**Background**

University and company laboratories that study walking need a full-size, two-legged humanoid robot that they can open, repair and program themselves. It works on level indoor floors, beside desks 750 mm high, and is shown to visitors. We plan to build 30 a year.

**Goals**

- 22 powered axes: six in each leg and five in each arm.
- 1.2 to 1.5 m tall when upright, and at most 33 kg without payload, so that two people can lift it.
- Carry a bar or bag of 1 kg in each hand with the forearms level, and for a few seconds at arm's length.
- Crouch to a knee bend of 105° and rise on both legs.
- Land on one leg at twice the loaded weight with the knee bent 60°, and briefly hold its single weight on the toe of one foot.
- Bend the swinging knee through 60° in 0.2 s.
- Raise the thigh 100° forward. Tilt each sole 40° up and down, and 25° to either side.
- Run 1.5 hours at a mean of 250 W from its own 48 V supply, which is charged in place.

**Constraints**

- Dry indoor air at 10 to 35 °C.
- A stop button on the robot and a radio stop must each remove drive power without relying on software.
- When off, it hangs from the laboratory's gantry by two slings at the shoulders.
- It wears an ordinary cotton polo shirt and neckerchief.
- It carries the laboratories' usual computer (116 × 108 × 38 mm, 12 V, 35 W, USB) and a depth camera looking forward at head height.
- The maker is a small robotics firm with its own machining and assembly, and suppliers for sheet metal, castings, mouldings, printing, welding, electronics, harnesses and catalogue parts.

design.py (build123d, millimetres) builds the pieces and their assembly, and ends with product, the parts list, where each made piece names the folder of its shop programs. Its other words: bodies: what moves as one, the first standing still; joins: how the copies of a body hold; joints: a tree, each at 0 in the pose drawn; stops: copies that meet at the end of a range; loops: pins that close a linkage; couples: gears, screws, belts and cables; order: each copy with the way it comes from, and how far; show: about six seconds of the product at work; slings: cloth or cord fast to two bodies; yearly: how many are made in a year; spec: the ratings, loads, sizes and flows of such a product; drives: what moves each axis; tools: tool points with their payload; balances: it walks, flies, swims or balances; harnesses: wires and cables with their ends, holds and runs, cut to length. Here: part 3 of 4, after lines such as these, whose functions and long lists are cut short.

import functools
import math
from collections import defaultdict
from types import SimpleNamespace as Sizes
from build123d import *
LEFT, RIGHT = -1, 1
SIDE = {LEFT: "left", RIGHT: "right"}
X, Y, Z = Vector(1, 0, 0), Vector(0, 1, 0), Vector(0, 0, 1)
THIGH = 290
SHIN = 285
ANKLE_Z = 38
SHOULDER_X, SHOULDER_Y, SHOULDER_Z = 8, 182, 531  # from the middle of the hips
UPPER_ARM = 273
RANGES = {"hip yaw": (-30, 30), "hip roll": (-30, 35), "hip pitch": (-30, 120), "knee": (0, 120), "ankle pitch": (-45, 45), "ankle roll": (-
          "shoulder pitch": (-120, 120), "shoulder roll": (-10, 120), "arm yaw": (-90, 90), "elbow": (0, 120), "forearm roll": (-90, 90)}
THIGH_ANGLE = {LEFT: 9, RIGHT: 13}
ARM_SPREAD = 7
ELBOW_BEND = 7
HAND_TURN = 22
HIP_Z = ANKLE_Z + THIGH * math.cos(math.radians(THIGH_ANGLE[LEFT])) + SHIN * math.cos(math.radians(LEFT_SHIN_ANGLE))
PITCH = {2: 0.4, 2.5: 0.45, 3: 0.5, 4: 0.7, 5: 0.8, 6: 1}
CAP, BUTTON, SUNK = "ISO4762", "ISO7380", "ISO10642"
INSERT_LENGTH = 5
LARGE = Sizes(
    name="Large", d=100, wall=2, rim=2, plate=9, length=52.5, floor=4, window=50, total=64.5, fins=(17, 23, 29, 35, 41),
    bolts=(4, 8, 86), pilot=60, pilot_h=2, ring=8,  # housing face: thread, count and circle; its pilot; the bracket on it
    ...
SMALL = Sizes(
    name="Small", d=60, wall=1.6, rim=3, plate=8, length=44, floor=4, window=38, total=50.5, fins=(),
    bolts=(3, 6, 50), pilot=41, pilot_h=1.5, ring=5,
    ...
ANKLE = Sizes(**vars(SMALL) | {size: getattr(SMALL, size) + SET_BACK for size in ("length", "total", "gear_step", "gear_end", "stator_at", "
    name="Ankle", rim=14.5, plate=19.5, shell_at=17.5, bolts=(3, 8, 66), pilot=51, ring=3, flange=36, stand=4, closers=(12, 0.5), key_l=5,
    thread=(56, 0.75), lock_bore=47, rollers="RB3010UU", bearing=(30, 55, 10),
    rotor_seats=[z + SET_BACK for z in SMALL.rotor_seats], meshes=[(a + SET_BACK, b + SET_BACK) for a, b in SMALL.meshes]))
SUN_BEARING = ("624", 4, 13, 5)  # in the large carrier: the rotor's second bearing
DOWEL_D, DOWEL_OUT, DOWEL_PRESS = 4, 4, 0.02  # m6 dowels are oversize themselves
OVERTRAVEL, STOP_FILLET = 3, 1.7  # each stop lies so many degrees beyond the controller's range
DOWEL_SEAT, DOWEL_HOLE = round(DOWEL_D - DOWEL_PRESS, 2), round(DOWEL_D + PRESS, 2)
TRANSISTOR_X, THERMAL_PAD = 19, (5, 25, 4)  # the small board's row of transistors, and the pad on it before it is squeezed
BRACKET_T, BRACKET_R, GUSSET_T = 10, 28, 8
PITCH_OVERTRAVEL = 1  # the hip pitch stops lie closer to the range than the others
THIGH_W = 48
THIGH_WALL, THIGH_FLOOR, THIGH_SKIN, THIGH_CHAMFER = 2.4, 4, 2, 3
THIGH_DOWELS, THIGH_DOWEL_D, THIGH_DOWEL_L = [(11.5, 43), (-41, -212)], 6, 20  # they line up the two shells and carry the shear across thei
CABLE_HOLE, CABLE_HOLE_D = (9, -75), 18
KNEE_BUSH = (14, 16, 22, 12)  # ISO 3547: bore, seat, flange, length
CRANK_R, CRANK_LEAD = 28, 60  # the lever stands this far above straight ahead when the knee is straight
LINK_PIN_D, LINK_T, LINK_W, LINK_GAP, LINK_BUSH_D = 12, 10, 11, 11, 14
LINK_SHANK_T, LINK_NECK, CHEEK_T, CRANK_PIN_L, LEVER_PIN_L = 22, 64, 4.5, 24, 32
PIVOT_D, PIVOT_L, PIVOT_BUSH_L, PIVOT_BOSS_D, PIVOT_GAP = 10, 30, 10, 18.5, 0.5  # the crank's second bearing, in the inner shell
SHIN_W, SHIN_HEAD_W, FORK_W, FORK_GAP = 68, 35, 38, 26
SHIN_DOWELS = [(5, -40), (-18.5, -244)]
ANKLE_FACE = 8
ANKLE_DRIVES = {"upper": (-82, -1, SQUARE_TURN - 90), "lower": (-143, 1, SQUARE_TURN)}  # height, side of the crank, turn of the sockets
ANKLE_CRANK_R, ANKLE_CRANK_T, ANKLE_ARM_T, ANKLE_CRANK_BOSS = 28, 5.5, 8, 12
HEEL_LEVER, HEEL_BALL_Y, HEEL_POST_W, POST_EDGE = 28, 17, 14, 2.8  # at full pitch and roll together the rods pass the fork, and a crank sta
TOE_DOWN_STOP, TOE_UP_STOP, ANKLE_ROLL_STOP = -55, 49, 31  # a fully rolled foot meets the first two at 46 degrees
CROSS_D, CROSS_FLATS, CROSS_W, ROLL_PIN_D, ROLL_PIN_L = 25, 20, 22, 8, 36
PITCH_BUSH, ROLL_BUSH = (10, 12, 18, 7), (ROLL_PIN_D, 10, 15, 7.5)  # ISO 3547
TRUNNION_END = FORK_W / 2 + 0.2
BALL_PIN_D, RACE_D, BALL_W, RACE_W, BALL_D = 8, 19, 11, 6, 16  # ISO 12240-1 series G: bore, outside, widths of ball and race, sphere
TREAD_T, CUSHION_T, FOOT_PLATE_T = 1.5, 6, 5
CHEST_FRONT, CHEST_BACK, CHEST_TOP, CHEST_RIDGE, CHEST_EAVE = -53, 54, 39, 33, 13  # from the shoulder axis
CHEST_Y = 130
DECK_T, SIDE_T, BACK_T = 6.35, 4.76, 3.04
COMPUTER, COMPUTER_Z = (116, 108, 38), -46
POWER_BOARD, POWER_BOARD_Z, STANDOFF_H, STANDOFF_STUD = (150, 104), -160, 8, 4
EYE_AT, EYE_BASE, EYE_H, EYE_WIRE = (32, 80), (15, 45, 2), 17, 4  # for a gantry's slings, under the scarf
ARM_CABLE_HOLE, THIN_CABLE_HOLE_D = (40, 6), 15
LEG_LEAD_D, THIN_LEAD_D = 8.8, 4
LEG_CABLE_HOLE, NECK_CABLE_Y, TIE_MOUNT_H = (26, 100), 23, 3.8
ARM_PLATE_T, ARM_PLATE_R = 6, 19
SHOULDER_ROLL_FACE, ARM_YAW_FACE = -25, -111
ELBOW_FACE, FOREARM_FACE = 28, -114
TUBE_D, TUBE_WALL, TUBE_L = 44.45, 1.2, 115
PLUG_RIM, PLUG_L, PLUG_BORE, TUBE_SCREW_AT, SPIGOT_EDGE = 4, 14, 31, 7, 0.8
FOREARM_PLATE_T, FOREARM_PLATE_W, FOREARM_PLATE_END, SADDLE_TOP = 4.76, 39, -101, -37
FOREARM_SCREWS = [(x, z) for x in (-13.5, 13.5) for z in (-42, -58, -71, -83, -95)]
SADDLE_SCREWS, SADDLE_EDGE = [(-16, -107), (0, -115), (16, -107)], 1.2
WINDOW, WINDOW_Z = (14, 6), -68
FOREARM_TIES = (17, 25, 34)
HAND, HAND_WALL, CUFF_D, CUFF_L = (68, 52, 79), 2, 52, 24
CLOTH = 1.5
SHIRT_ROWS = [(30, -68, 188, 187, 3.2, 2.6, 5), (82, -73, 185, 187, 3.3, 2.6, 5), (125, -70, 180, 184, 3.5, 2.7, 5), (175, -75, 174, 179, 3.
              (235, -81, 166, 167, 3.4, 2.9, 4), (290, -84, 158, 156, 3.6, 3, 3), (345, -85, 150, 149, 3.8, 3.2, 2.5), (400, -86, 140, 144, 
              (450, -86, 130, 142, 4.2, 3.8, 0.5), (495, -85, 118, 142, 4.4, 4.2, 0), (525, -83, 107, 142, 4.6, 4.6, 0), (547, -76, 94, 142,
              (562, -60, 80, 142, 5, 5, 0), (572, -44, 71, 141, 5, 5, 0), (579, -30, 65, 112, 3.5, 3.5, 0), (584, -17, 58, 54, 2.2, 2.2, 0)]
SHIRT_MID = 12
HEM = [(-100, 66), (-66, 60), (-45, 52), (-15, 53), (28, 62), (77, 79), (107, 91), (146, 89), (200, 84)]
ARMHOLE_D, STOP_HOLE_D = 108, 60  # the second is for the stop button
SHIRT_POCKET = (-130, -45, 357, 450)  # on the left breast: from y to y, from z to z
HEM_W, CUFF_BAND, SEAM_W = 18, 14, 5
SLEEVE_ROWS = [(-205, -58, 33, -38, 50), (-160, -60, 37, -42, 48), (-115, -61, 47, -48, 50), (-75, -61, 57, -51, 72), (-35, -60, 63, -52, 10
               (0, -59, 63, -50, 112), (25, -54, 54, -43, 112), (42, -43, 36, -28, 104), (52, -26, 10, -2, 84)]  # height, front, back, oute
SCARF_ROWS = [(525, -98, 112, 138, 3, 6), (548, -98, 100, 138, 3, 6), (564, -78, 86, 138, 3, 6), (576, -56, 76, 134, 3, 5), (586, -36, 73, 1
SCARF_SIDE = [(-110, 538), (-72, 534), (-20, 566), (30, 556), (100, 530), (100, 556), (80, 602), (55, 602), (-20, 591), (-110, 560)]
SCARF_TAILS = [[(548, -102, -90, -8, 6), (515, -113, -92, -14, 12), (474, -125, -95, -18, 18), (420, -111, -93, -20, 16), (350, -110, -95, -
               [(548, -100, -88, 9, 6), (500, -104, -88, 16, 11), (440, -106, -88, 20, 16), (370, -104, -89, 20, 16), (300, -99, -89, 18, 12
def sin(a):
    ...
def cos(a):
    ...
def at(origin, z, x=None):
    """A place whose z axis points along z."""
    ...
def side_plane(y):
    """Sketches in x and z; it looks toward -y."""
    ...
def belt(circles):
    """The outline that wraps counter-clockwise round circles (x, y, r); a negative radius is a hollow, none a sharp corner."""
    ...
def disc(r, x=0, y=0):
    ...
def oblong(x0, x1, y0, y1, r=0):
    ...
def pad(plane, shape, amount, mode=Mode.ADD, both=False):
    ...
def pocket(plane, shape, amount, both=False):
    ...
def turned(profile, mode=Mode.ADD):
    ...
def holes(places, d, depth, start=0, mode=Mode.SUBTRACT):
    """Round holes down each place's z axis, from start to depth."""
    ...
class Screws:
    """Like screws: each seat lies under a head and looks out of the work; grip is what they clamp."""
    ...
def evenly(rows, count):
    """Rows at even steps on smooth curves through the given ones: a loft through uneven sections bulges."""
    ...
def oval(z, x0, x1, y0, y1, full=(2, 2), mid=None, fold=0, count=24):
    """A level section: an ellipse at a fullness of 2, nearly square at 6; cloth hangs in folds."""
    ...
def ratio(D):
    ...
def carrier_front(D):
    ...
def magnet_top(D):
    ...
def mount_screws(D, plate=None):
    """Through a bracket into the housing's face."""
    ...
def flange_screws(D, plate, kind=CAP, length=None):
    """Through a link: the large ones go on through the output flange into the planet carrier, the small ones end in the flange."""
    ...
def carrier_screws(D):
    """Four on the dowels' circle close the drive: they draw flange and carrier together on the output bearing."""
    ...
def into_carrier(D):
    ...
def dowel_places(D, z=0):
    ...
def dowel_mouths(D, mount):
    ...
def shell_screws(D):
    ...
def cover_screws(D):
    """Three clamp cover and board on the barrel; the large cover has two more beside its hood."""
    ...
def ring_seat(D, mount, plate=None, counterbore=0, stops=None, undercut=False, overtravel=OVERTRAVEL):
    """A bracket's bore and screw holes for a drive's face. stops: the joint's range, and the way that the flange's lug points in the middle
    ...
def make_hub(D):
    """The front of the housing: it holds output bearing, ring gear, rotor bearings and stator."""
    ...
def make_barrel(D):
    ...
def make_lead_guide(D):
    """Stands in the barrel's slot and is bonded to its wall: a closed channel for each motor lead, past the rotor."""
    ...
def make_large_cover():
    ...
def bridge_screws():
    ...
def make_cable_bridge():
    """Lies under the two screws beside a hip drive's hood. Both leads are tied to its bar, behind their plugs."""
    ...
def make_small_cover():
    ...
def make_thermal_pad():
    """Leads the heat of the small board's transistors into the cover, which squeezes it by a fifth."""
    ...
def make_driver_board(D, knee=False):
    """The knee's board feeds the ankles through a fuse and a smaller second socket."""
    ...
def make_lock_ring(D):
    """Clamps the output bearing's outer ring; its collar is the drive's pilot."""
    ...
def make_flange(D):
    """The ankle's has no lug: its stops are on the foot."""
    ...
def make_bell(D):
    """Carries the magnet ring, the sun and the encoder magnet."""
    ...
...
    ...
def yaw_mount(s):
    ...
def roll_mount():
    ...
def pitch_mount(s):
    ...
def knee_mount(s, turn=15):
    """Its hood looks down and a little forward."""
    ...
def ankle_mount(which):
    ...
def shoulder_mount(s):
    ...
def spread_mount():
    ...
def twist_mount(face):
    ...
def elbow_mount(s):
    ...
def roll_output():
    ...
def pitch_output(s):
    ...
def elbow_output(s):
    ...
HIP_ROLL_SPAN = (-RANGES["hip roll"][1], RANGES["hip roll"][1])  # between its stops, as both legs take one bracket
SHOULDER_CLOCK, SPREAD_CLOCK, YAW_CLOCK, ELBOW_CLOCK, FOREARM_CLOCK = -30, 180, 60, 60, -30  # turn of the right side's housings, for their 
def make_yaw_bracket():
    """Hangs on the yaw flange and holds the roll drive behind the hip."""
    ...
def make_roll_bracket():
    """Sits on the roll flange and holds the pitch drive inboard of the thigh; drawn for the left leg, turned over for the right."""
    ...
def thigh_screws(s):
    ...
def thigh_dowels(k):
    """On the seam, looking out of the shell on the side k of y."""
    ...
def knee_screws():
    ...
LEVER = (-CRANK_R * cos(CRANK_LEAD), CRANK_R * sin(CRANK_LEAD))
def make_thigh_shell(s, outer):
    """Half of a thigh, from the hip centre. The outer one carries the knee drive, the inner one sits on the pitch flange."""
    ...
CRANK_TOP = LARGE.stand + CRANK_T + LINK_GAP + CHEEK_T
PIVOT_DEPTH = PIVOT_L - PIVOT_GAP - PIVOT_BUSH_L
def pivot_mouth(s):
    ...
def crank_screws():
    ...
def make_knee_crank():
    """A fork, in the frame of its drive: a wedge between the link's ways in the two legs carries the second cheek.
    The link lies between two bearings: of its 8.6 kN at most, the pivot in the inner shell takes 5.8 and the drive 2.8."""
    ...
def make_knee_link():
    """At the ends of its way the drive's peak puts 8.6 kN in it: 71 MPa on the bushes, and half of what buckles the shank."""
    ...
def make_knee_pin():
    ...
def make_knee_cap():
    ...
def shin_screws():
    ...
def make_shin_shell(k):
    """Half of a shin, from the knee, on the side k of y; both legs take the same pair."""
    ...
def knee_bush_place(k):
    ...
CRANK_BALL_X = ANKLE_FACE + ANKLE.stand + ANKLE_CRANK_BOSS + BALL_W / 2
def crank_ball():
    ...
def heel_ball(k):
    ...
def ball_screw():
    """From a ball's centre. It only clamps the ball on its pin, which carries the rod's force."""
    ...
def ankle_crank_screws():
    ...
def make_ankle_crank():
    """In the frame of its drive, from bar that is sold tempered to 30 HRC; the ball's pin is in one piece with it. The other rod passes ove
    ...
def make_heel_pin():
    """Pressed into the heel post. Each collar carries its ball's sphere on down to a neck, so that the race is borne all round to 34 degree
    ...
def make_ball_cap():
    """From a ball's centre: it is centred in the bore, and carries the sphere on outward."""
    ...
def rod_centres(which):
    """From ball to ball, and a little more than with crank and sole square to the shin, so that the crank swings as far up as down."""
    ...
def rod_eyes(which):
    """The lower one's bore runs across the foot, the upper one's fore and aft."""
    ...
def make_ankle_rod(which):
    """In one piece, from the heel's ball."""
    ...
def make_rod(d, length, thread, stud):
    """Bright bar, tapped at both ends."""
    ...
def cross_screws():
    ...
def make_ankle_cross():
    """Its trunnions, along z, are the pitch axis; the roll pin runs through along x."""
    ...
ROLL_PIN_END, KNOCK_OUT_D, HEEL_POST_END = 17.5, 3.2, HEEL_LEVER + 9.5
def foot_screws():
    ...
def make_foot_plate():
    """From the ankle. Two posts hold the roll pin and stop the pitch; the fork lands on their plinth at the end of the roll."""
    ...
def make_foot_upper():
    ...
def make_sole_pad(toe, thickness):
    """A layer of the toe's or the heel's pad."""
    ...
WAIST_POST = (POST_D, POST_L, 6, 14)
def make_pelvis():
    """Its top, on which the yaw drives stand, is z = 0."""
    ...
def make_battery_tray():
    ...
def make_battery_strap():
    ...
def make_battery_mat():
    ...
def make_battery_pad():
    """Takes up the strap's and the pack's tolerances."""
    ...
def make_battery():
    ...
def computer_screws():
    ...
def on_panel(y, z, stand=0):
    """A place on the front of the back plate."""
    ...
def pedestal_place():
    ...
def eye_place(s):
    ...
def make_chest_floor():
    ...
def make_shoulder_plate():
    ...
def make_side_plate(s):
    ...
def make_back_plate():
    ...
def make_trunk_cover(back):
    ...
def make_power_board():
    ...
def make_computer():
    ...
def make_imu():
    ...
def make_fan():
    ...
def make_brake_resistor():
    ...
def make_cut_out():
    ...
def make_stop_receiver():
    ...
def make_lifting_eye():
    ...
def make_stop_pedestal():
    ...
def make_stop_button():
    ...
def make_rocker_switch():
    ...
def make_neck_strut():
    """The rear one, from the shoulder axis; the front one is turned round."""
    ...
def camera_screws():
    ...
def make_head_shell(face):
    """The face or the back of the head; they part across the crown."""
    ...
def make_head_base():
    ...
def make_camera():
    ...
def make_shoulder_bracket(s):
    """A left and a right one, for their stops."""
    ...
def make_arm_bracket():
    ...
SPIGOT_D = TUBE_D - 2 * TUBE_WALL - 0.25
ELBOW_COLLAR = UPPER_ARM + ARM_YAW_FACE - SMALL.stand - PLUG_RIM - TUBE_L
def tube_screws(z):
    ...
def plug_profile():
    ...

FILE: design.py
def make_tube_plug():
    """Joins an arm tube to a flange; in the frame of its drive."""
    with BuildPart() as plug:
        turned(plug_profile())
        flange_screws(SMALL, ARM_PLATE_T).clear()
        holes(dowel_mouths(SMALL, Location()), DOWEL_HOLE, ARM_PLATE_T)
        tube_screws(SMALL.stand + PLUG_RIM + TUBE_SCREW_AT).tap(through=6)
    return plug.part


def make_arm_tube():
    with BuildPart() as tube:
        pad(Plane.XY, disc(TUBE_D / 2) - disc(TUBE_D / 2 - TUBE_WALL), TUBE_L)
        for z in (TUBE_SCREW_AT, TUBE_L - TUBE_SCREW_AT):
            tube_screws(z).clear(depth=3)
    return tube.part


def make_elbow_bracket():
    """From the elbow: a spigot for the upper arm's tube, and a ring for the elbow drive."""
    outer, under, r = -ELBOW_FACE - SMALL.ring, SMALL.d / 2 + 0.5, TUBE_D / 2
    with BuildPart() as bracket:
        pad(side_plane(-ELBOW_FACE), belt([(0, 0, SMALL.d / 2), (r + 9, 24, -9), (r, ELBOW_COLLAR), (-r, ELBOW_COLLAR), (-r - 9, 24, -9)]), SMALL.ring)
        pad(Plane.XY.offset(under), belt([(0, 0, r), (-r, outer), (r, outer)]), ELBOW_COLLAR - under)
        top = Pos(0, 0, ELBOW_COLLAR + PLUG_L)
        turned([(0, ELBOW_COLLAR), (SPIGOT_D / 2, ELBOW_COLLAR), (SPIGOT_D / 2, ELBOW_COLLAR + PLUG_L, SPIGOT_EDGE), (0, ELBOW_COLLAR + PLUG_L)])
        holes([top], PLUG_BORE, PLUG_L + 3)
        tube_screws(ELBOW_COLLAR + TUBE_SCREW_AT).tap(through=6)
        ring_seat(SMALL, elbow_mount(LEFT), stops=(RANGES["elbow"], Z))
    return bracket.part


FOREARM_Y = -ELBOW_FACE - SMALL.stand


def forearm_screws():
    return Screws(BUTTON, 2.5, 8, FOREARM_PLATE_T, [at((x, FOREARM_Y - FOREARM_PLATE_T, z), -Y) for x, z in FOREARM_SCREWS])


def saddle_screws(spots=SADDLE_SCREWS):
    """They close the spare holes in the saddle's foot."""
    return Screws(BUTTON, 2.5, 6, 0, [at((x, FOREARM_Y - FOREARM_PLATE_T, z), -Y) for x, z in spots])


def elbow_screws():
    return flange_screws(SMALL, FOREARM_PLATE_T, BUTTON)


def socket_window():
    return Pos(0, WINDOW_Z) * oblong(-WINDOW[0] / 2, WINDOW[0] / 2, -WINDOW[1] / 2, WINDOW[1] / 2, 1.7)


def make_forearm_plate():
    half = FOREARM_PLATE_W / 2
    with BuildPart() as plate:
        outline = belt([(0, 0, half), (1 - half, FOREARM_PLATE_END + 1.2, 1), (half - 1, FOREARM_PLATE_END + 1.2, 1)])
        pad(side_plane(FOREARM_Y), outline - socket_window() - disc(SMALL.out_pilot / 2 + 0.1), FOREARM_PLATE_T)
        elbow_screws().on(elbow_output(LEFT)).clear()
        holes(dowel_mouths(SMALL, elbow_output(LEFT)), DOWEL_HOLE, FOREARM_PLATE_T)
        forearm_screws().clear()
    return plate.part


def make_forearm_saddle():
    """Lies behind the forearm plate and holds the forearm's drive."""
    half, low, inner, outer = FOREARM_PLATE_W / 2, FOREARM_FACE - SMALL.ring, -SMALL.d / 2 - 0.2, FOREARM_Y - FOREARM_PLATE_T
    with BuildPart() as saddle:
        pad(Plane.XY.offset(low), belt([(0, 0, SMALL.d / 2), (-half - 9, -27.5, -9), (-half, outer), (half, outer), (half + 9, -27.5, -9)]), SMALL.ring)
        pad(side_plane(inner), oblong(-half, half, low, SADDLE_TOP), inner - outer)
        chamfer(saddle.faces().sort_by(Axis.Z)[0].edges(), SADDLE_EDGE)
        pocket(side_plane(FOREARM_Y), oblong(-half, half, FOREARM_PLATE_END, 0), FOREARM_PLATE_T)
        pocket(Plane.XZ, socket_window(), -outer)
        forearm_screws().tap(through=inner - FOREARM_Y)
        saddle_screws([(x, z) for x, z in SADDLE_SCREWS if z > FOREARM_FACE]).tap(through=inner - outer)
        saddle_screws([(x, z) for x, z in SADDLE_SCREWS if z < FOREARM_FACE]).tap()
        ring_seat(SMALL, twist_mount(FOREARM_FACE) * Rot(0, 0, FOREARM_CLOCK), stops=(RANGES["forearm roll"], -X), undercut=True)
    return saddle.part

def make_hand():
    """A closed fist with a way through for a bar or a strap; from the end of the forearm's tube. It is hollow, and open through the cuff."""
    x, y, top, low = HAND[0] / 2, HAND[1] / 2, -CUFF_L, -CUFF_L - HAND[2]
    outline = lambda inset: belt([(7 - x, low + 7, 7 - inset), (x - 7, low + 7, 7 - inset), (x - 18, top - 18, 18 - inset), (18 - x, top - 18, 18 - inset)])
    way = lambda more: oblong(8 - y - more, y - 8 + more, low + 7 - more, top - 17 + more, y - 8.5 + more)
    cuff, bore = CUFF_D / 2 - 0.5, PLUG_BORE / 2
    with BuildPart() as hand:
        pad(Plane.XZ, outline(0), y, both=True)
        fillet(hand.faces().filter_by(Axis.Y).edges(), 6)
        turned([(0, top - 14), (cuff, top - 14), (cuff, 0, 1), (SPIGOT_D / 2, 0), (SPIGOT_D / 2, PLUG_L, 1), (0, PLUG_L)])
        pocket(Plane.YZ, way(0), x, both=True)
        with BuildPart(mode=Mode.SUBTRACT) as hollow:
            pad(Plane.XZ, outline(HAND_WALL), y - HAND_WALL, both=True)
            fillet(hollow.faces().filter_by(Axis.Y).edges(), 6 - HAND_WALL)
            pocket(Plane.YZ, way(HAND_WALL), x, both=True)
            turned([(0, top - 12), (cuff - 3, top - 12), (cuff - 3, -10), (bore, -2), (bore, PLUG_L), (0, PLUG_L)])
        holes(tube_screws(TUBE_SCREW_AT).seats, 3.5, 12)  # M2.5 inserts
    return hand.part


# ---------------------------------------------------------------- Clothes

def shirt_sections(inset=0):
    return [oval(z - inset, x0 + inset, x1 - inset, inset - half, half - inset, (front, back), SHIRT_MID, fold, 64) for z, x0, x1, half, front, back, fold in evenly(SHIRT_ROWS, 44)]


def neck_opening():
    pad(Plane.XY, oval(SHOULDER_Z, -12, 52, -42, 42), 100, Mode.SUBTRACT)


def eye_slits():
    width, length, _ = EYE_BASE
    for s in SIDE:
        pocket(Plane(Pos(SHOULDER_X, 0, SHOULDER_Z) * eye_place(s)), oblong(-width / 2, width / 2, -length / 2, length / 2, 3), EYE_H + 0.5)


def below_hem(lift=0):
    line = [Vector(x, z + lift) for x, z in HEM]
    return Face(Wire([Edge.make_spline(line), *Wire.make_polygon([line[-1], (HEM[-1][0], 0), (HEM[0][0], 0), line[0]], close=False).edges()]))


def make_shirt():
    with BuildPart() as shirt:
        loft(shirt_sections())
        for plane, patch, reach in ((side_plane(250), below_hem(HEM_W), 500), (Plane.YZ, oblong(*SHIRT_POCKET, 5), -150)):  # where the cloth lies double
            with BuildPart():
                loft(shirt_sections(-CLOTH))
                pad(plane, patch, reach, Mode.INTERSECT)
        with BuildPart(mode=Mode.SUBTRACT):
            loft(shirt_sections(CLOTH))
            split(bisect_by=Plane.XY.offset(SHOULDER_Z + CHEST_TOP), keep=Keep.BOTTOM)  # yoke and collar are drawn solid down to the chest frame
        pocket(Plane.XZ, below_hem(), 250, both=True)
        neck_opening()
        eye_slits()
        holes([Pos(SHOULDER_X, 0, SHOULDER_Z) * pedestal_place()], STOP_HOLE_D, 0, -100)
        holes([at((SHOULDER_X, s * SHOULDER_Y, SHOULDER_Z - 12), Y * s) for s in SIDE], ARMHOLE_D, SHOULDER_Y - CHEST_Y - 2)
    return shirt.part


def make_sleeve_of_shirt(s):
    """From the shoulder, in the frame of the arm."""
    sections = lambda inset: [oval(z - inset, x0 + inset, x1 - inset, *sorted((-s * (outer + inset), -s * (inner - inset))), (2.5, 2.5), fold=1.2 * (z < 0), count=48) for z, x0, x1, outer, inner in evenly(SLEEVE_ROWS, 18)]
    cuff, seam = Plane((0, 0, -152), z_dir=(-0.1, -s * 0.8, 1)), Plane((0, 0, -38), z_dir=(0.1, -s * 0.7, 1))
    with BuildPart() as sleeve:
        loft(sections(0))
        with BuildPart():
            loft(sections(-CLOTH))
            split(bisect_by=cuff.offset(CUFF_BAND), keep=Keep.BOTTOM)
        with BuildPart():  # the dropped shoulder's seam
            loft(sections(-CLOTH))
            pad(seam, disc(SHOULDER_Y), SEAM_W, Mode.INTERSECT)
        with BuildPart(mode=Mode.SUBTRACT):
            loft(sections(CLOTH))
            split(bisect_by=Plane.XY.offset(SMALL.d / 2 - 3), keep=Keep.BOTTOM)
        holes([spread_mount()], SMALL.d, SMALL.total + 1, -SMALL.ring - 1)  # its gathered head is drawn solid down to the roll drive
        split(bisect_by=cuff)
        outward = Vector(0, s * cos(ARM_SPREAD), -sin(ARM_SPREAD))
        split(bisect_by=Plane(outward * (SHIRT_ROWS[-5][3] + 0.5 - SHOULDER_Y), z_dir=outward))
    return sleeve.part


def make_scarf():
    with BuildPart() as scarf:
        loft([oval(z, x0, x1, -half, half, (front, back), SHIRT_MID, 1.5, 48) for z, x0, x1, half, front, back in evenly(SCARF_ROWS, 12)])
        pad(Plane.XZ, belt(SCARF_SIDE), 150, Mode.INTERSECT, both=True)
        with Locations((-93, 0, 543)):
            Sphere(13, rotation=(90, 0, 0))  # the knot
        for tail in SCARF_TAILS:
            loft([oval(z, x0, x1, y - half, y + half, count=12) for z, x0, x1, y, half in tail])
        loft(shirt_sections(), mode=Mode.SUBTRACT)
        neck_opening()
        eye_slits()
    return scarf.part


# ---------------------------------------------------------------- Putting it together

PIECES, MAKERS, PLACES, BODIES = {}, {}, defaultdict(list), defaultdict(list, trunk=[])
JOINS, LOOPS, COUPLES, STOPS, DRIVES, TOOLS, ORDER = [], [], [], [], [], [], []
JOINTS, POSE, UNITS, LINKS, FITTED, FLANGES, HOLDS = {}, {}, {}, {}, {}, {}, {}
AL6061, AL7075, STAINLESS, ALLOY_STEEL = "aluminium 6061-T6", "aluminium 7075-T6", "stainless steel 303", "alloy steel 42CrMo4"
BLACK, GRAPHITE, WARM_GREY, NYLON = "#26282b anodised aluminium", "#46494d anodised aluminium", "#a19d92 anodised aluminium", "#34383d plastic"


def made(piece, material, finish, maker, *sizes, **more):
    PIECES[piece] = {"folder": piece.lower().replace(" ", "_"), "material": material, "finish": finish, **more}
    MAKERS[piece] = functools.partial(maker, *sizes)


def bought(piece, name, maker, *sizes, **more):
    PIECES[piece] = {"bought": name, **more}
    MAKERS[piece] = functools.partial(maker, *sizes)


def thread(d, start, end, male=False, pitch=None):
    return {"male": male, "d": d, "pitch": pitch or PITCH[d], "from": list(start), "to": list(end)}


def tapped_for(screws, depth):
    return [thread(screws.d, *((p * Pos(0, 0, -z)).position for z in (screws.grip, screws.grip + depth))) for p in screws.seats]


def ball_bearing(piece, bearing):
    for ring in ("inner", "outer"):
        bought(f"{piece} {ring}", f"BEARING {bearing[0]}", make_ball_ring, bearing, ring == "outer")


for D, grams in ((LARGE, (111, 222, 10, 93, 67)), (SMALL, (22, 58, 3, 29, 21)), (ANKLE, (22, 90, 3, 70, 50))):
    gears = f"planetary reducer set {D.gear_d} mm, module {D.module}, two stages, {'sun bearing ' + SUN_BEARING[0] if D is LARGE else 'suns shifted 0.3'}, journal {D.bearing[0]}, {ratio(D):.0f}:1, peak {D.peak} N m"
    rollers = "crossed roller bearing {}, sealed, {} x {} x {}".format(D.rollers, *D.bearing)
    lock_thread = lambda male: [thread(D.thread[0], (0, 0, -0.2), (0, 0, -D.lock), male, D.thread[1])]
    made(f"{D.name} drive hub", AL6061, BLACK, make_hub, D, threads=lock_thread(False))
    made(f"{D.name} drive barrel", AL6061, BLACK, make_barrel, D)
    made(f"{D.name} lock ring", AL7075, "aluminium", make_lock_ring, D, threads=lock_thread(True))
    made(f"{D.name} output flange", AL7075, "aluminium", make_flange, D)
    bought(f"{D.name} ring gear", gears, make_ring_gear, D, material="nitrided steel", finish="blackened steel", grams=grams[0])
    bought(f"{D.name} planet carrier", gears, make_carrier, D, material="case-hardened steel", finish="steel", grams=grams[1],
           threads=[hole for screws in into_carrier(D) for hole in tapped_for(screws, D.meshes[0][0] - carrier_front(D))])
    bought(f"{D.name} sun gear", gears, make_sun, D, material="case-hardened steel", finish="steel", grams=grams[2])
    bought(f"{D.name} output bearing outer", rollers, make_roller_ring, D, True, material="bearing steel", finish="ground steel", grams=grams[3])
    bought(f"{D.name} output bearing inner", rollers, make_roller_ring, D, False, material="bearing steel", finish="ground steel", grams=grams[4])
for D, grams in ((LARGE, (165, 115, 120)), (SMALL, (38, 27, 36))):
    motor = f"frameless outer-rotor torque motor {D.stator[1]} x {D.stator[2]}, 48 V, {D.motor[0]} N m, peak {D.motor[1]} N m"
    made(f"{D.name} drive cover", AL6061, BLACK, make_large_cover if D is LARGE else make_small_cover)
    made(f"{D.name} rotor bell", AL7075, "aluminium", make_bell, D)
    made(f"{D.name} driver board", "FR4", "green", make_driver_board, D)
    bought(f"{D.name} stator", motor, make_stator, D, material="laminated silicon steel", finish="steel", grams=grams[0])
    bought(f"{D.name} windings", motor, make_windings, D, material="copper", finish="copper", grams=grams[1])
    bought(f"{D.name} rotor", motor, make_magnet_ring, D, material="steel ring with neodymium magnets", finish="nickel", grams=grams[2])
    ball_bearing(f"{D.name} rotor bearing", D.rotor_bearing)
    bought(f"{D.name} encoder magnet", f"MAGNET {D.shank}x2", make_pin, D.shank, 2)  # magnetised across
    bought(f"{D.name} rotor circlip", f"external circlip DIN 471 {D.rotor_bearing[1]} x {D.circlip[1]}", make_circlip, *D.circlip, material="spring steel", finish="blackened steel", flexible=True)
    made(f"{D.name} lead guide", "PA12", NYLON, make_lead_guide, D)
for ring, grams in (("inner", 1), ("outer", 2)):
    bought(f"Sun bearing {ring}", PIECES["Large sun gear"]["bought"], make_ball_ring, SUN_BEARING, ring == "outer", material="bearing steel", finish="steel", grams=grams)
made("Knee driver board", "FR4", "green", make_driver_board, LARGE, True)
bought("Thermal pad", "thermal gap pad {} x {} x {}, soft silicone, 6 W/mK, insulating, adhesive on one side".format(*THERMAL_PAD), make_thermal_pad, material="silicone", finish="grey rubber", grams=1.5)
made("Cable bridge", AL7075, BLACK, make_cable_bridge)

made("Hip yaw bracket", AL7075, BLACK, make_yaw_bracket)
made("Hip roll bracket", AL7075, BLACK, make_roll_bracket)
for s in SIDE:
    for outer in (True, False):
        made(f"{SIDE[s].title()} thigh {'outer' if outer else 'inner'}", AL7075, WARM_GREY, make_thigh_shell, s, outer)
    made(f"Shin {SIDE[s]} shell", AL7075, "#2b2f33 anodised aluminium", make_shin_shell, s)
    made(f"{SIDE[s].title()} side plate", AL6061, BLACK, make_side_plate, s)
    made(f"{SIDE[s].title()} shoulder bracket", AL7075, BLACK, make_shoulder_bracket, s)
    bought(f"{SIDE[s].title()} sleeve", "cotton polo shirt", make_sleeve_of_shirt, s, material="fabric", finish="#a9b0b6 fabric", grams=18, prop=True)
made("Knee crank", AL7075, "aluminium", make_knee_crank)
made("Knee link", AL7075, BLACK, make_knee_link)
made("Knee pin", STAINLESS, "stainless steel", make_knee_pin)
made("Knee cap", STAINLESS, "stainless steel", make_knee_cap)
made("Ankle crank", ALLOY_STEEL, "blackened steel", make_ankle_crank)
made("Heel pin", ALLOY_STEEL, "blackened steel", make_heel_pin)
made("Ball cap", STAINLESS, "stainless steel", make_ball_cap)
made("Long ankle rod", AL7075, "aluminium", make_ankle_rod, "upper")
made("Short ankle rod", AL7075, "aluminium", make_ankle_rod, "lower")
made("Ankle cross", STAINLESS, "stainless steel", make_ankle_cross)
made("Foot plate", AL7075, BLACK, make_foot_plate)
made("Foot upper", "PA12", "#2b2d30 plastic", make_foot_upper)
for toe in (True, False):
    made(f"{'Toe' if toe else 'Heel'} cushion", "foam", "#e8e8e4 plastic", make_sole_pad, toe, CUSHION_T)
    made(f"{'Toe' if toe else 'Heel'} tread", "rubber NR", "black rubber", make_sole_pad, toe, TREAD_T)
made("Pelvis", AL7075, BLACK, make_pelvis)
made("Waist post", AL6061, "aluminium", make_rod, *WAIST_POST)
made("Battery tray", "PA12", NYLON, make_battery_tray)
made("Battery strap", "aluminium 5052-H32", "aluminium", make_battery_strap)
made("Battery mat", "rubber NR", "black rubber", make_battery_mat)
made("Battery pad", "foam", "dark grey plastic", make_battery_pad)
made("Chest floor", AL6061, BLACK, make_chest_floor)
made("Shoulder plate", AL6061, BLACK, make_shoulder_plate)
made("Back plate", AL6061, BLACK, make_back_plate)
made("Chest cover", "PA12", NYLON, make_trunk_cover, False)
made("Back cover", "PA12", NYLON, make_trunk_cover, True)
made("Stop pedestal", "PA12", "#f2c200 plastic", make_stop_pedestal)
made("Power board", "FR4", "green", make_power_board)
made("Neck strut", AL6061, BLACK, make_neck_strut)
made("Head base", "PA12", NYLON, make_head_base)
made("Head face", "PA12", "#3b4047 plastic", make_head_shell, True)
made("Head back", "PA12", "#3b4047 plastic", make_head_shell, False)
made("Arm bracket", AL7075, BLACK, make_arm_bracket)
made("Tube plug", AL6061, GRAPHITE, make_tube_plug)
made("Arm tube", AL6061, "#383b3f anodised aluminium", make_arm_tube)
made("Elbow bracket", AL6061, "#33363a anodised aluminium", make_elbow_bracket)
made("Forearm plate", AL7075, GRAPHITE, make_forearm_plate)
made("Forearm saddle", AL7075, "#33363a anodised aluminium", make_forearm_saddle)
made("Hand", "PA12", "#323a44 plastic", make_hand)

ROD_END = f"spherical plain bearing GEG8C, {BALL_PIN_D} x {RACE_D} x {BALL_W}, ptfe lined, ISO 12240-1, 21 kN static"
bought("Rod end race", ROD_END, make_rod_race, material="steel, ptfe lined", finish="steel", grams=5)
bought("Rod end ball", ROD_END, make_rod_ball, material="bearing steel", finish="chrome", grams=10)
bought("Pivot bush", f"composite bush {PIVOT_D} x {LARGE.out_pilot} x {PIVOT_BUSH_L}", make_sleeve, PIVOT_D + 0.04, LARGE.out_pilot + 0.04, PIVOT_BUSH_L, material="steel, ptfe lined", finish="bronze", grams=3)
bought("Link bush", f"composite bush {LINK_PIN_D} x {LINK_BUSH_D} x {LINK_T}", make_sleeve, LINK_PIN_D + 0.04, LINK_BUSH_D + 0.04, LINK_T, material="steel, ptfe lined", finish="bronze", grams=3)  # burnished to F7 in its eye
for piece, sizes, grams in (("Roll bush", ROLL_BUSH, 2), ("Pitch bush", PITCH_BUSH, 2), ("Knee bush", KNEE_BUSH, 5)):
    bought(piece, "flanged composite bush {0} x {1} x {3}, flange {2}".format(*sizes), make_bush, *sizes, material="steel, ptfe lined", finish="bronze", grams=grams)
bought("Cable tie", "cable tie 2.5 x 200", make_cable_tie, material="PA6", finish="black plastic", grams=0.5, flexible=True)
for piece, d, fit, length in (("Flange dowel", DOWEL_D, "m6", LARGE.dowels[1]), ("Short dowel", DOWEL_D, "m6", SMALL.dowels[1]), ("Roll pin", ROLL_PIN_D, "m6", ROLL_PIN_L - 1),
                              ("Crank pin", LINK_PIN_D, "h6", CRANK_PIN_L), ("Lever pin", LINK_PIN_D, "h6", LEVER_PIN_L), ("Pivot pin", PIVOT_D, "h6", PIVOT_L),
                              ("Thigh dowel", THIGH_DOWEL_D, "m6", THIGH_DOWEL_L)):
    bought(piece, f"hardened dowel pin {d} {fit} x {length}, steel, ISO 8734", make_pin, d, length, material="hardened steel", finish="ground steel")
bought("Washer M6", "large washer 6.4 x 18 x 1.6, ISO 7093", make_sleeve, 6.4, 18, 1.6, material="stainless steel", finish="stainless steel")
bought("Insert M3", f"INSERT M3x{INSERT_LENGTH}", make_insert, 3, INSERT_LENGTH)
bought("Insert M2.5", f"INSERT M2.5x{INSERT_LENGTH}", make_insert, 2.5, INSERT_LENGTH)
bought("Standoff", "brass board pillar M3 x 8 with 4 mm stud", make_standoff, material="brass", finish="brass", grams=1.8,
       threads=[thread(3, (0, 0, 0), (0, 0, -STANDOFF_STUD), True), thread(3, (0, 0, STANDOFF_H), (0, 0, STANDOFF_H - 6))])
bought("Tie mount", "self-adhesive cable tie mount 12.5 x 12.5", make_tie_mount, material="PA6", finish="black plastic", grams=0.4)
bought("Barrel tie mount", "self-adhesive cable tie mount 12.5 x 12.5 for round faces", make_tie_mount, True, material="PA6", finish="black plastic", grams=0.4)
for piece, hole, wall, bore in (("Inner thigh grommet", CABLE_HOLE_D, THIGH_FLOOR, LEG_LEAD_D), ("Outer thigh grommet", CABLE_HOLE_D, THIGH_FLOOR, 15), ("Chest grommet", THIN_CABLE_HOLE_D, SIDE_T, 12),
                                ("Waist grommet", CABLE_HOLE_D, DECK_T, LEG_LEAD_D), ("Neck grommet", THIN_CABLE_HOLE_D, DECK_T, 12)):
    bought(piece, f"open rubber grommet, hole {hole}, bore {bore}", make_grommet, hole, wall, bore, material="rubber", finish="black rubber", grams=1.5)
bought("Battery", "lithium-ion battery pack 13S2P 48 V 9 Ah 60 A, with protection board, thermistor and charge socket", make_battery, material="ABS", finish="#2a4d8f plastic", grams=2100)
bought("Computer", "mini computer 12 V 35 W with fan and radio", make_computer, material="aluminium", finish="dark grey paint", grams=520, threads=tapped_for(computer_screws().on(on_panel(0, COMPUTER_Z).inverse()), 6))
bought("Inertial sensor", "inertial measurement unit 12 V 0.3 W, serial", make_imu, material="aluminium", finish="#b3342a paint", grams=30)
bought("Fan", "axial fan 40 x 40 x 10, 12 V 1 W, 11 m3/h", make_fan, material="PBT", finish="black plastic", grams=16)
STOP = "latching mushroom stop switch M16, one-piece body, 2 NC, 240 V 1.5 A"
bought("Stop button", STOP, make_stop_button, material="PA6", finish="red plastic", grams=16, threads=[thread(16, (0, 0, -0.5), (0, 0, -9.5), True, 1)])
bought("Stop button nut", "panel nut M16 x 1", make_sleeve, 16, 20, 4, material="PA6", finish="grey plastic", grams=1.5, threads=[thread(16, (0, 0, 0), (0, 0, 4), False, 1)])
bought("Stop receiver", "radio stop receiver 12 V 1 W, two contacts that open on its pendant's button or on loss of signal", make_stop_receiver, material="ABS", finish="grey plastic", grams=25)
bought("Brake resistor", "aluminium-housed resistor 6.8 ohm 50 W, 500 J pulse", make_brake_resistor, material="aluminium", finish="#c9a13b anodised aluminium", grams=30)
bought("Resistor cut-out", "bimetal thermal switch KSD9700, opens at 90 C, 250 V 5 A", make_cut_out, material="ceramic", finish="white plastic", grams=2)
bought("Lifting eye", "pad eye 45 x 15, two M4, working load 100 kg", make_lifting_eye, material="stainless steel", finish="stainless steel", grams=14)
bought("Main switch", "snap-in rocker switch 21 x 15, 60 V DC 3 A", make_rocker_switch, material="PA6", finish="black plastic", grams=5)
bought("Camera", "stereo depth camera, USB-C, 5 V 2 W", make_camera, material="aluminium", finish="#55585c paint", grams=60, threads=tapped_for(camera_screws(), 6))
bought("Shirt", "cotton polo shirt", make_shirt, material="fabric", finish="#a9b0b6 fabric", grams=140, prop=True)
bought("Scarf", "red neckerchief", make_scarf, material="fabric", finish="#e52b3c fabric", grams=25, prop=True)


class Link:
    """What moves as one, with its frame as posed."""

    def __init__(self, name, frame):
        self.name, self.frame = name, frame
        LINKS[name] = self

    def point(self, *p):
        return (self.frame * Pos(Vector(*p))).position

    def way(self, *v):
        return self.point(*v) - self.frame.position

    def part(self, place):
        """The same body, seen from another frame."""
        other = object.__new__(Link)
        other.name, other.frame = self.name, self.frame * place
        return other

    def put(self, piece, place=Location()):
        PLACES[piece].append(self.frame * place)
        copy = f"{piece}-{len(PLACES[piece])}"
        BODIES[self.name].append(copy)
        FITTED[self.name, piece] = copy
        return copy

    def fit(self, steps, piece, place, way, travel=30):
        copy = self.put(piece, place)
        self.step(steps, [copy], way, travel)
        return copy

    def step(self, steps, copies, way, travel=30, then=None):
        steps.append({"put": copies, "path": [self.way(way) * travel, self.way(then)]} if then else {"put": copies, "from": self.way(way), "travel": travel})

    def bring(self, steps, name, group, *moves):
        """A group that is built aside and comes in along straight moves, given from its place outward."""
        steps += [{"group": name, "steps": group}, {"put": ["@" + name], "path": [self.way(move) for move in moves]}]

    def screw(self, steps, screws, piece=None, places=None, then=None):
        if not piece:
            size = f"M{screws.d}x{screws.length}"
            piece = f"{ {CAP: 'Cap', BUTTON: 'Button', SUNK: 'Countersunk'}[screws.kind]} screw {size}"
            bought(piece, f"{screws.kind} {size}", make_screw, screws.kind, screws.d, screws.length, finish="blackened steel")
        ways = defaultdict(list)
        for place in places or screws.seats:
            ways[tuple(round(v, 6) for v in place.z_axis.direction)].append(self.put(piece, place))
        for way, copies in ways.items():
            self.step(steps, copies, way, screws.length + (8 if then else 2), then)
        return sum(ways.values(), [])

    def inserts(self, steps, screws, host):
        for copy in self.screw(steps, screws, f"Insert M{screws.d}", [p * Pos(0, 0, -screws.grip) for p in screws.seats]):
            JOINS.append([copy, host, "press"])

    def tie_mount(self, steps, name, host, place, piece="Tie mount"):
        """The cable runs along the place's x axis."""
        mount = self.fit(steps, piece, place, place.z_axis.direction)
        JOINS.append([mount, host, "glue"])
        HOLDS[name] = {"tie": mount, "at": self.part(place).point(0, 0, TIE_MOUNT_H + 2.4), "along": self.part(place).way(X)}

    def hinge(self, name, moves, origin, axis, angle=0):
        """The next link, turned by angle about axis."""
        JOINTS[name] = {"name": name, "type": "hinge", "on": self.name, "moves": moves, "at": self.point(origin), "axis": self.way(axis)}
        POSE[name] = angle
        if span := RANGES.get(name.partition(" ")[2]):
            JOINTS[name]["range"] = [round(end - angle, 1) for end in span]
        return Link(moves, self.frame * Pos(Vector(origin)) * Location((0, 0, 0), tuple(axis), angle))


def end_stops(name, fixed, moving=None, ends=None, overtravel=OVERTRAVEL):
    """Where two pieces end a joint's way. Unless named, the moving one is its drive's flange, and they meet just past its range."""
    low, high = RANGES[name.partition(" ")[2]]
    STOPS.extend({"joint": name, "at": round(end - POSE[name], 1), "between": [moving or FLANGES[name], fixed]} for end in ends or (low - overtravel, high + overtravel))


def build_drive(name, D, fixed, moving, mount, clock=0, output=None, joint=None, board=None, bridge=False, **rating):
    """One drive, as a group of steps: its housing on the fixed link, its carrier and flange on the moving one."""
    case = fixed.part(mount * Rot(0, 0, clock))
    out = moving.part(output)
    M = SMALL if D is ANKLE else D  # the size of its motor, board and cover
    back = case.part(Pos(0, 0, M.length - D.length))
    rotor = back.hinge(f"{name} rotor", f"{name} rotor", (0, 0, -M.tube_end), Z if case.way(Z).dot(JOINTS[name]["axis"]) > 0 else -Z).part(Pos(0, 0, M.tube_end))
    steps, bell_steps, flange_steps, barrel_steps, cover_steps, N, here = [], [], [], [], [], D.name, Location()
    hub = case.fit(steps, f"{N} drive hub", here, Z)
    bearings = [[link.put(f"{M.name} rotor bearing {ring}", Pos(0, 0, -depth - M.rotor_bearing[3])) for link, ring in ((back, "outer"), (rotor, "inner"))] for depth in M.rotor_seats]
    for rings, way in zip(bearings, (Z, -Z)):
        case.step(steps, rings, way, D.length)
    stator, windings = back.put(f"{M.name} stator"), back.put(f"{M.name} windings")
    case.step(steps, [stator, windings], -Z, 35)
    bell = rotor.fit(bell_steps, f"{M.name} rotor bell", here, -Z)
    sun = rotor.fit(bell_steps, f"{N} sun gear", Pos(0, 0, D.length - M.length), Z, 25)
    magnets = rotor.fit(bell_steps, f"{M.name} rotor", here, Z, 40)
    case.bring(steps, f"{name} rotor", bell_steps, -Z * 45)  # it slides in, and its bearings are bonded under a light preload
    rotor.fit(steps, f"{M.name} rotor circlip", Pos(0, 0, -M.rotor_seats[0]), Z, D.length)
    gear, carrier = case.put(f"{N} ring gear"), out.put(f"{N} planet carrier")
    nose = [link.put(f"Sun bearing {ring}", Pos(0, 0, -D.meshes[0][0])) for link, ring in ((out, "outer"), (rotor, "inner")) if D is LARGE]
    case.step(steps, [gear, carrier, *nose], Z, D.length)
    case.step(steps, [case.put(f"{N} output bearing outer"), out.put(f"{N} output bearing inner")], Z, 20)  # lock ring and flange clamp them
    case.fit(steps, f"{N} lock ring", here, Z, 10)
    FLANGES[name] = out.fit(flange_steps, f"{N} output flange", here, Z)
    dowels = [out.put("Flange dowel" if D is LARGE else "Short dowel", p) for p in dowel_places(D, D.stand + DOWEL_OUT - D.dowels[1])]
    out.step(flange_steps, dowels, Z)
    out.bring(steps, f"{name} flange", flange_steps, Z * 20)  # the dowels are pressed into the loose flange, and slide into the carrier
    out.screw(steps, carrier_screws(D))
    magnet = rotor.fit(steps, f"{M.name} encoder magnet", Pos(0, 0, -magnet_top(M)), -Z, 5)
    barrel = case.fit(barrel_steps, f"{N} drive barrel", here, -Z)
    guide = back.fit(barrel_steps, f"{M.name} lead guide", here, Z, D.length)
    case.bring(steps, f"{name} barrel", barrel_steps, -Z * D.length)
    case.screw(steps, shell_screws(D))
    board = back.fit(steps, board or f"{M.name} driver board", Pos(0, 0, -M.length) * Rot(180, 0, 0), -Z, 10)
    cover = back.fit(cover_steps if M is SMALL else steps, f"{M.name} drive cover", here, -Z, 20)
    if M is SMALL:
        JOINS.append([back.fit(cover_steps, "Thermal pad", Pos(TRANSISTOR_X, 0, -M.length - M.room), Z, 10), cover, "glue"])
        back.bring(steps, f"{name} cover", cover_steps, -Z * 20)
    if bridge:
        bridge = back.fit(steps, "Cable bridge", here, -Z, 20)
    for screws in [cover_screws(M)[0], bridge_screws()] if bridge else cover_screws(M):
        back.screw(steps, screws)
    JOINS.extend([[stator, hub, "glue"], [gear, hub, "glue"], [magnets, bell, "glue"], [magnet, bell, "glue"], [sun, bell, "press"], [guide, barrel, "glue"]])
    JOINS.extend([ring, host, "glue"] for rings in bearings for ring, host in zip(rings, (hub, bell)))
    JOINS.extend([dowel, FLANGES[name], "press"] for dowel in dowels)
    COUPLES.append({"follows": rotor.name, "drive": name, "ratio": ratio(D), "between": [sun, carrier], "unit": True})
    DRIVES.append({"joint": joint or name, "by": [windings, magnets], "rated": D.rated, "peak": D.peak, "speed": D.speed, "brake": False, **rating})
    UNITS[name] = Sizes(D=M, case=back, steps=steps, windings=windings, board=board, barrel=barrel, cover=cover, bridge=bridge)
    return steps


def mount_drive(steps, name, D, fixed, moving, mount, clock=0, output=None, plate=None, then=None, **rating):
    """A drive, put on its bracket from behind and screwed from the front."""
    group = build_drive(name, D, fixed, moving, mount, clock, mount if output is None else output, **rating)
    back = mount.z_axis.direction * -(D.stand + 6)
    fixed.bring(steps, f"{name} drive", group, *([back, then] if then else [back * 2]))
    fixed.screw(steps, mount_screws(D, plate).on(mount * Rot(0, 0, clock)))


def crank_angle(which, ankle):
    """How far an ankle crank is turned down when the foot is pitched by ankle."""
    z = ANKLE_DRIVES[which][0]
    along, down = HEEL_LEVER * cos(ankle) - CRANK_BALL_X, SHIN + z + HEEL_LEVER * sin(ankle)
    reach = math.hypot(HEEL_BALL_Y, down)
    return math.degrees(math.atan2(down, HEEL_BALL_Y) - math.acos((ANKLE_CRANK_R ** 2 + reach ** 2 + along ** 2 - rod_centres(which) ** 2) / (2 * ANKLE_CRANK_R * reach)))


def build_foot(foot, cross):
    steps, cross_steps, upper_steps = [], [], []
    plate = foot.fit(steps, "Foot plate", Location(), Z)
    JOINS.append([foot.fit(steps, "Heel pin", at((HEEL_LEVER, 0, 0), Y), Y, 40), plate, "press"])
    block = cross.fit(cross_steps, "Ankle cross", Rot(90, 0, 0), Z)
    for k in (-1, 1):
        JOINS.append([cross.fit(cross_steps, "Roll bush", at((k * CROSS_FLATS / 2, 0, 0), X * k), X * k, 10), block, "press"])
    foot.bring(steps, cross.name, cross_steps, Z * 30)
    JOINS.append([foot.fit(steps, "Roll pin", at((ROLL_PIN_END - ROLL_PIN_L, 0, 0), X), -X, 40), plate, "press"])
    foot.inserts(upper_steps, foot_screws(), foot.fit(upper_steps, "Foot upper", Location(), Z))
    foot.bring(steps, f"{foot.name} upper", upper_steps, Z * 60)
    foot.screw(steps, foot_screws())
    for end in ("Toe", "Heel"):
        cushion = foot.fit(steps, f"{end} cushion", Pos(0, 0, TREAD_T - ANKLE_Z), -Z, 10)
        JOINS.extend([[cushion, plate, "glue"], [foot.fit(steps, f"{end} tread", Pos(0, 0, -ANKLE_Z), -Z, 10), cushion, "glue"]])
    return steps

def build_knee_link(link, crank):
    """The link in its crank's fork. Both pins are pressed in before the crank sits on the drive's bearing."""
    steps, link_steps = [], []
    bar = link.fit(link_steps, "Knee link", at((0, 0, 0), Y, Z), Y)
    for z in (0, THIGH):
        JOINS.append([link.fit(link_steps, "Link bush", at((0, -LINK_T / 2, z), Y), Y, 15), bar, "press"])
    arm = crank.fit(steps, "Knee crank", Location(), Z)
    link.bring(steps, link.name, link_steps, -Z * 45)
    for pin, x, depth in (("Crank pin", CRANK_R, CRANK_PIN_L), ("Pivot pin", 0, PIVOT_DEPTH)):
        JOINS.append([crank.fit(steps, pin, Pos(x, 0, CRANK_TOP - depth), Z), arm, "press"])
    return steps


def build_shin(s, shin, linkage, ankle):
    side, steps = SIDE[s], []
    cross = shin.hinge(f"{side} ankle pitch", f"{side} ankle cross", (0, 0, -SHIN), Y, ankle)
    foot = cross.hinge(f"{side} ankle roll", f"{side} foot", (0, 0, 0), X)
    shells, cranks, lid = {}, {}, []

    def fasten(which, k):
        screws = mount_screws(ANKLE).on(ankle_mount(which))
        shin.screw(steps, screws, places=[place for place in screws.seats if place.position.Y * k > 0])

    for k, half in ((1, steps), (-1, lid)):
        shells[k] = shin.fit(half, f"Shin {SIDE[k]} shell", Location(), Y * k)
        JOINS.append([shin.fit(half, "Pitch bush", at((0, k * FORK_GAP / 2, -SHIN), Y * -k), Y * -k, 10), shells[k], "press"])
        JOINS.append([shin.fit(half, "Knee bush", knee_bush_place(k), Y * k), shells[k], "press"])
    shin.tie_mount(steps, f"{side} shin", shells[1], at((-3, LINK_GAP / 2, -20), -Y, (-3, 0, -2)))
    JOINS.extend([shin.fit(steps, "Short dowel", at((x, -SMALL.dowels[1] / 2, z), Y), -Y, 20), shells[1], "press"] for x, z in SHIN_DOWELS)
    for (which, (z, k, _)), (joint, other, lever) in zip(ANKLE_DRIVES.items(), (("pitch", "roll", HEEL_LEVER), ("roll", "pitch", HEEL_BALL_Y))):
        name, output = f"{side} {which} ankle crank", at((0, 0, 0), X, Y * k)
        crank = shin.hinge(name, name, (ANKLE_FACE, 0, z), X, -k * crank_angle(which, ankle))
        both = 2 * lever / ANKLE_CRANK_R  # both motors work on each axis
        group = build_drive(name, ANKLE, shin, crank, ankle_mount(which), 0, output, f"{side} ankle {joint}", rated=int(both * ANKLE.rated), peak=int(both * ANKLE.peak), speed=500, **{"with": f"{side} ankle {other}"})
        cranks[which] = crank.part(output)
        shin.bring(steps, f"{name} drive", group, -Y * 40)
        fasten(which, 1)
    JOINS.append([shin.fit(steps, "Lever pin", at((LEVER[0], -LEVER_PIN_L / 2, LEVER[1]), Y), -Y, 20), shells[1], "press"])
    shin.bring(steps, f"{side} knee linkage", linkage, -Y * 40)
    shin.bring(steps, foot.name, build_foot(foot, cross), -Y * 8, -Z * 80)
    shin.bring(steps, f"{shin.name} lid", lid, -Y * 60)
    shin.screw(steps, shin_screws())
    for which in ANKLE_DRIVES:
        fasten(which, -1)
    for k in (1, -1):
        cross.fit(steps, "Washer M6", at((0, k * TRUNNION_END, 0), Y * k), Y * k)
    cross.screw(steps, cross_screws().on(Rot(90, 0, 0)))
    for which, (_, k, _) in ANKLE_DRIVES.items():
        crank = cranks[which]
        crank.fit(steps, "Ankle crank", Location(), Z, 10)
        crank.screw(steps, ankle_crank_screws())
    for which, (_, k, _) in ANKLE_DRIVES.items():
        crank, rod_steps = cranks[which], []
        top, low = crank.point(crank_ball().position), foot.point(heel_ball(k).position)
        up = (top - low).normalized()
        rod = Link(f"{side} {which} ankle rod", at(low, up, Y.cross(up)))
        JOINTS[rod.name] = {"name": rod.name, "type": "ball", "on": crank.name, "moves": rod.name, "at": top, "axis": up}
        LOOPS.append({"between": [rod.name, foot.name], "type": "ball", "at": low, "axis": Y})
        bar = rod.fit(rod_steps, "Long ankle rod" if which == "upper" else "Short ankle rod", Location(), Z)
        for eye, body, ball in zip(rod_eyes(which), (foot, crank), (heel_ball(k), crank_ball())):
            race = rod.put("Rod end race", eye)
            rod.step(rod_steps, [race, body.put("Rod end ball", ball)], eye.z_axis.direction, 15)
            JOINS.append([race, bar, "press"])
        shin.bring(steps, rod.name, rod_steps, Y * k * 40)
        steps[-1]["turn"] = {"at": low, "axis": Y, "angle": 5}  # it slides on the heel pin, and swings on to the crank's
    for which, (_, k, _) in ANKLE_DRIVES.items():
        for body, ball in ((cranks[which], crank_ball()), (foot, heel_ball(k))):
            body.fit(steps, "Ball cap", ball, ball.z_axis.direction, 10)
            body.screw(steps, ball_screw().on(ball))
    plate = FITTED[foot.name, "Foot plate"]
    end_stops(f"{side} ankle pitch", shells[1], plate, (TOE_DOWN_STOP, TOE_UP_STOP))
    for k, shell in shells.items():
        end_stops(f"{side} ankle roll", shell, plate, [k * ANKLE_ROLL_STOP])
    return steps


def build_leg(s, yaw):
    side, lift = SIDE[s], THIGH_ANGLE[s]
    ankle = math.degrees(math.acos((HIP_Z - ANKLE_Z - THIGH * cos(lift)) / SHIN))  # the sole lies on the floor
    bend = lift + ankle
    roll = yaw.hinge(f"{side} hip roll", f"{side} hip roll link", (0, 0, 0), X * s)
    thigh = roll.hinge(f"{side} hip pitch", f"{side} thigh", (0, 0, 0), Y, lift)
    shin = thigh.hinge(f"{side} knee", f"{side} shin", (0, 0, -THIGH), -Y, bend)
    crank = thigh.hinge(f"{side} knee crank", f"{side} knee crank", (0, 0, 0), -Y, bend)
    link = shin.hinge(f"{side} knee link", f"{side} knee link", (LEVER[0], 0, LEVER[1]), Y, bend)
    LOOPS.append({"between": [link.name, crank.name], "at": link.point(0, 0, THIGH), "axis": Y})
    bracket = yaw.fit(ORDER, "Hip yaw bracket", Location(), -Z)
    yaw.screw(ORDER, flange_screws(LARGE, BRACKET_T).on(yaw_mount(0)))
    mount_drive(ORDER, f"{side} hip roll", LARGE, yaw, roll, roll_mount(), 0, roll_output(), bridge=True)
    end_stops(f"{side} hip roll", bracket, ends=[k * (HIP_ROLL_SPAN[1] + OVERTRAVEL) for k in (-1, 1)])
    hip = []
    bracket = roll.fit(hip, "Hip roll bracket", Rot(90 + 90 * s, 0, 0), Z)
    mount_drive(hip, f"{side} hip pitch", LARGE, roll, thigh, pitch_mount(s), 0, pitch_output(s), bridge=True)
    end_stops(f"{side} hip pitch", bracket, overtravel=PITCH_OVERTRAVEL)
    roll.bring(ORDER, f"{side} hip", hip, -X * 140)
    roll.screw(ORDER, flange_screws(LARGE, BRACKET_T).on(roll_mount()))
    inner, eye = [], at((CABLE_HOLE[0], -s * THIGH_W / 2, CABLE_HOLE[1]), Y * -s)
    shell = thigh.fit(inner, f"{side.title()} thigh inner", Location(), Y * s)
    JOINS.append([thigh.fit(inner, "Pivot bush", pivot_mouth(s) * Pos(0, 0, -PIVOT_BUSH_L), Y * s, 15), shell, "press"])
    HOLDS[f"{side} hip"] = {"by": thigh.fit(inner, "Inner thigh grommet", eye, Y * -s, 10), "at": thigh.part(eye).point(0, 0, -THIGH_FLOOR / 2), "along": Y * s}
    thigh.bring(ORDER, thigh.name, inner, Y * s * 30)
    thigh.screw(ORDER, flange_screws(LARGE, LARGE.ring).on(pitch_output(s)))
    outer, throw = [], at((0, s * THIGH_W / 2, 0), Y * -s, (LEVER[0], 0, LEVER[1]))
    shell = thigh.fit(outer, f"{side.title()} thigh outer", Location(), Y * s)
    JOINS.extend([thigh.fit(outer, "Thigh dowel", mouth * Pos(0, 0, -THIGH_DOWEL_L / 2), Y * -s, 15), shell, "press"] for mouth in thigh_dowels(s))
    for name, z in (("upper thigh", -120), ("thigh", -165)):
        thigh.tie_mount(outer, f"{side} {name}", shell, at((1, s * (THIGH_W / 2 - THIGH_SKIN), z), Y * -s, -Z))
    thigh.fit(outer, "Outer thigh grommet", at((CABLE_HOLE[0], s * THIGH_W / 2, CABLE_HOLE[1]), Y * s), Y * s, 10)
    mount_drive(outer, f"{side} knee crank", LARGE, thigh, crank, knee_mount(s), 0, throw, THIGH_FLOOR, joint=f"{side} knee", board="Knee driver board")
    thigh.bring(outer, shin.name, build_shin(s, shin, build_knee_link(link, crank.part(throw)), ankle), Y * -s * 70)
    crank.screw(outer, crank_screws().on(throw))
    thigh.fit(outer, "Knee pin", at((0, 0, -THIGH), Y), Y * -s, 60)
    end_stops(f"{side} knee", shell, FITTED[shin.name, f"Shin {side} shell"])
    thigh.bring(ORDER, f"{side} lower leg", outer, Y * s * 70)
    thigh.screw(ORDER, thigh_screws(s), then=Vector(-150, 0, -20))
    for place in knee_screws().seats:
        thigh.fit(ORDER, "Knee cap", place, place.z_axis.direction, 10)
    thigh.screw(ORDER, knee_screws())


def fit_tube(steps, link, mount):
    """A plug on a drive's flange, and the tube on it."""
    link.fit(steps, "Tube plug", mount, -Z, 10)
    link.screw(steps, flange_screws(SMALL, ARM_PLATE_T).on(mount))
    start = mount * Pos(0, 0, SMALL.stand + PLUG_RIM)
    link.fit(steps, "Arm tube", start, -Z, 20)
    link.screw(steps, tube_screws(TUBE_SCREW_AT).on(start))
    return tube_screws(TUBE_L - TUBE_SCREW_AT).on(start)


def build_arm(s, shoulder):
    side, over = SIDE[s], Rot(0, 0, 90 + 90 * s)
    spread = shoulder.hinge(f"{side} shoulder roll", f"{side} arm root", (0, 0, 0), X * s, ARM_SPREAD)
    arm = spread.hinge(f"{side} arm yaw", f"{side} upper arm", (0, 0, 0), Z * -s)
    forearm = arm.hinge(f"{side} elbow", f"{side} forearm", (0, 0, -UPPER_ARM), Y, ELBOW_BEND)
    hand = forearm.hinge(f"{side} forearm roll", f"{side} hand", (0, 0, 0), Z * -s, HAND_TURN)
    bracket = shoulder.fit(ORDER, f"{side.title()} shoulder bracket", Location(), Y * s, 10)
    shoulder.screw(ORDER, flange_screws(SMALL, ARM_PLATE_T).on(Pos(0, -s * SHOULDER_Y, 0) * shoulder_mount(s)))
    mount_drive(ORDER, f"{side} shoulder roll", SMALL, shoulder, spread, spread_mount(), s * SPREAD_CLOCK)
    end_stops(f"{side} shoulder roll", bracket)
    bracket = spread.fit(ORDER, "Arm bracket", Location(), -X, 10)
    spread.screw(ORDER, flange_screws(SMALL, ARM_PLATE_T).on(spread_mount()))
    mount_drive(ORDER, f"{side} arm yaw", SMALL, spread, arm, twist_mount(ARM_YAW_FACE), s * YAW_CLOCK, then=X * 70)
    end_stops(f"{side} arm yaw", bracket)
    lower_screws = fit_tube(ORDER, arm, twist_mount(ARM_YAW_FACE))
    elbow, steps = arm.part(Pos(0, 0, -UPPER_ARM)), []
    bracket = elbow.fit(steps, "Elbow bracket", over, Z)
    output = elbow_output(s)
    mount_drive(steps, f"{side} elbow", SMALL, elbow, forearm, elbow_mount(s), s * ELBOW_CLOCK, output)
    end_stops(f"{side} elbow", bracket)
    arm.bring(ORDER, f"{side} elbow", steps, -Z * 30)
    arm.screw(ORDER, lower_screws)
    steps, fist = [], []
    bracket = forearm.fit(steps, "Forearm saddle", over, Z)
    mount_drive(steps, f"{side} forearm roll", SMALL, forearm, hand, twist_mount(FOREARM_FACE), s * FOREARM_CLOCK, over * twist_mount(FOREARM_FACE), then=Y * -s * 70)
    end_stops(f"{side} forearm roll", bracket)
    forearm.fit(steps, "Forearm plate", Pos(0, (FOREARM_PLATE_T - 2 * FOREARM_Y) * (s == RIGHT), 0), Y * s, 10)
    for screws in (forearm_screws(), saddle_screws()):
        forearm.screw(steps, screws.on(over))
    lower_screws = fit_tube(steps, hand, twist_mount(FOREARM_FACE))
    wrist = FOREARM_FACE - SMALL.stand - PLUG_RIM - TUBE_L
    hand.inserts(fist, lower_screws, hand.fit(fist, "Hand", Pos(0, 0, wrist), Z))
    hand.bring(steps, hand.name, fist, -Z * 20)
    hand.screw(steps, lower_screws)
    forearm.bring(ORDER, forearm.name, steps, Y * s * 20)
    forearm.screw(ORDER, elbow_screws().on(output))
    TOOLS.append({"on": FITTED[hand.name, "Hand"], "at": hand.point(0, 0, wrist - CUFF_L - HAND[2] + 20), "payload_kg": 1})  # a bag or a bar
    for z in FOREARM_TIES if s == LEFT else ():
        tie = hand.put("Cable tie", Pos(0, 0, wrist + TUBE_L - z) * Rot(0, 0, -HAND_TURN))
        ORDER.append({"put": [tie], "in_place": "tied"})
        JOINS.append([tie, FITTED[hand.name, "Arm tube"], "tie"])
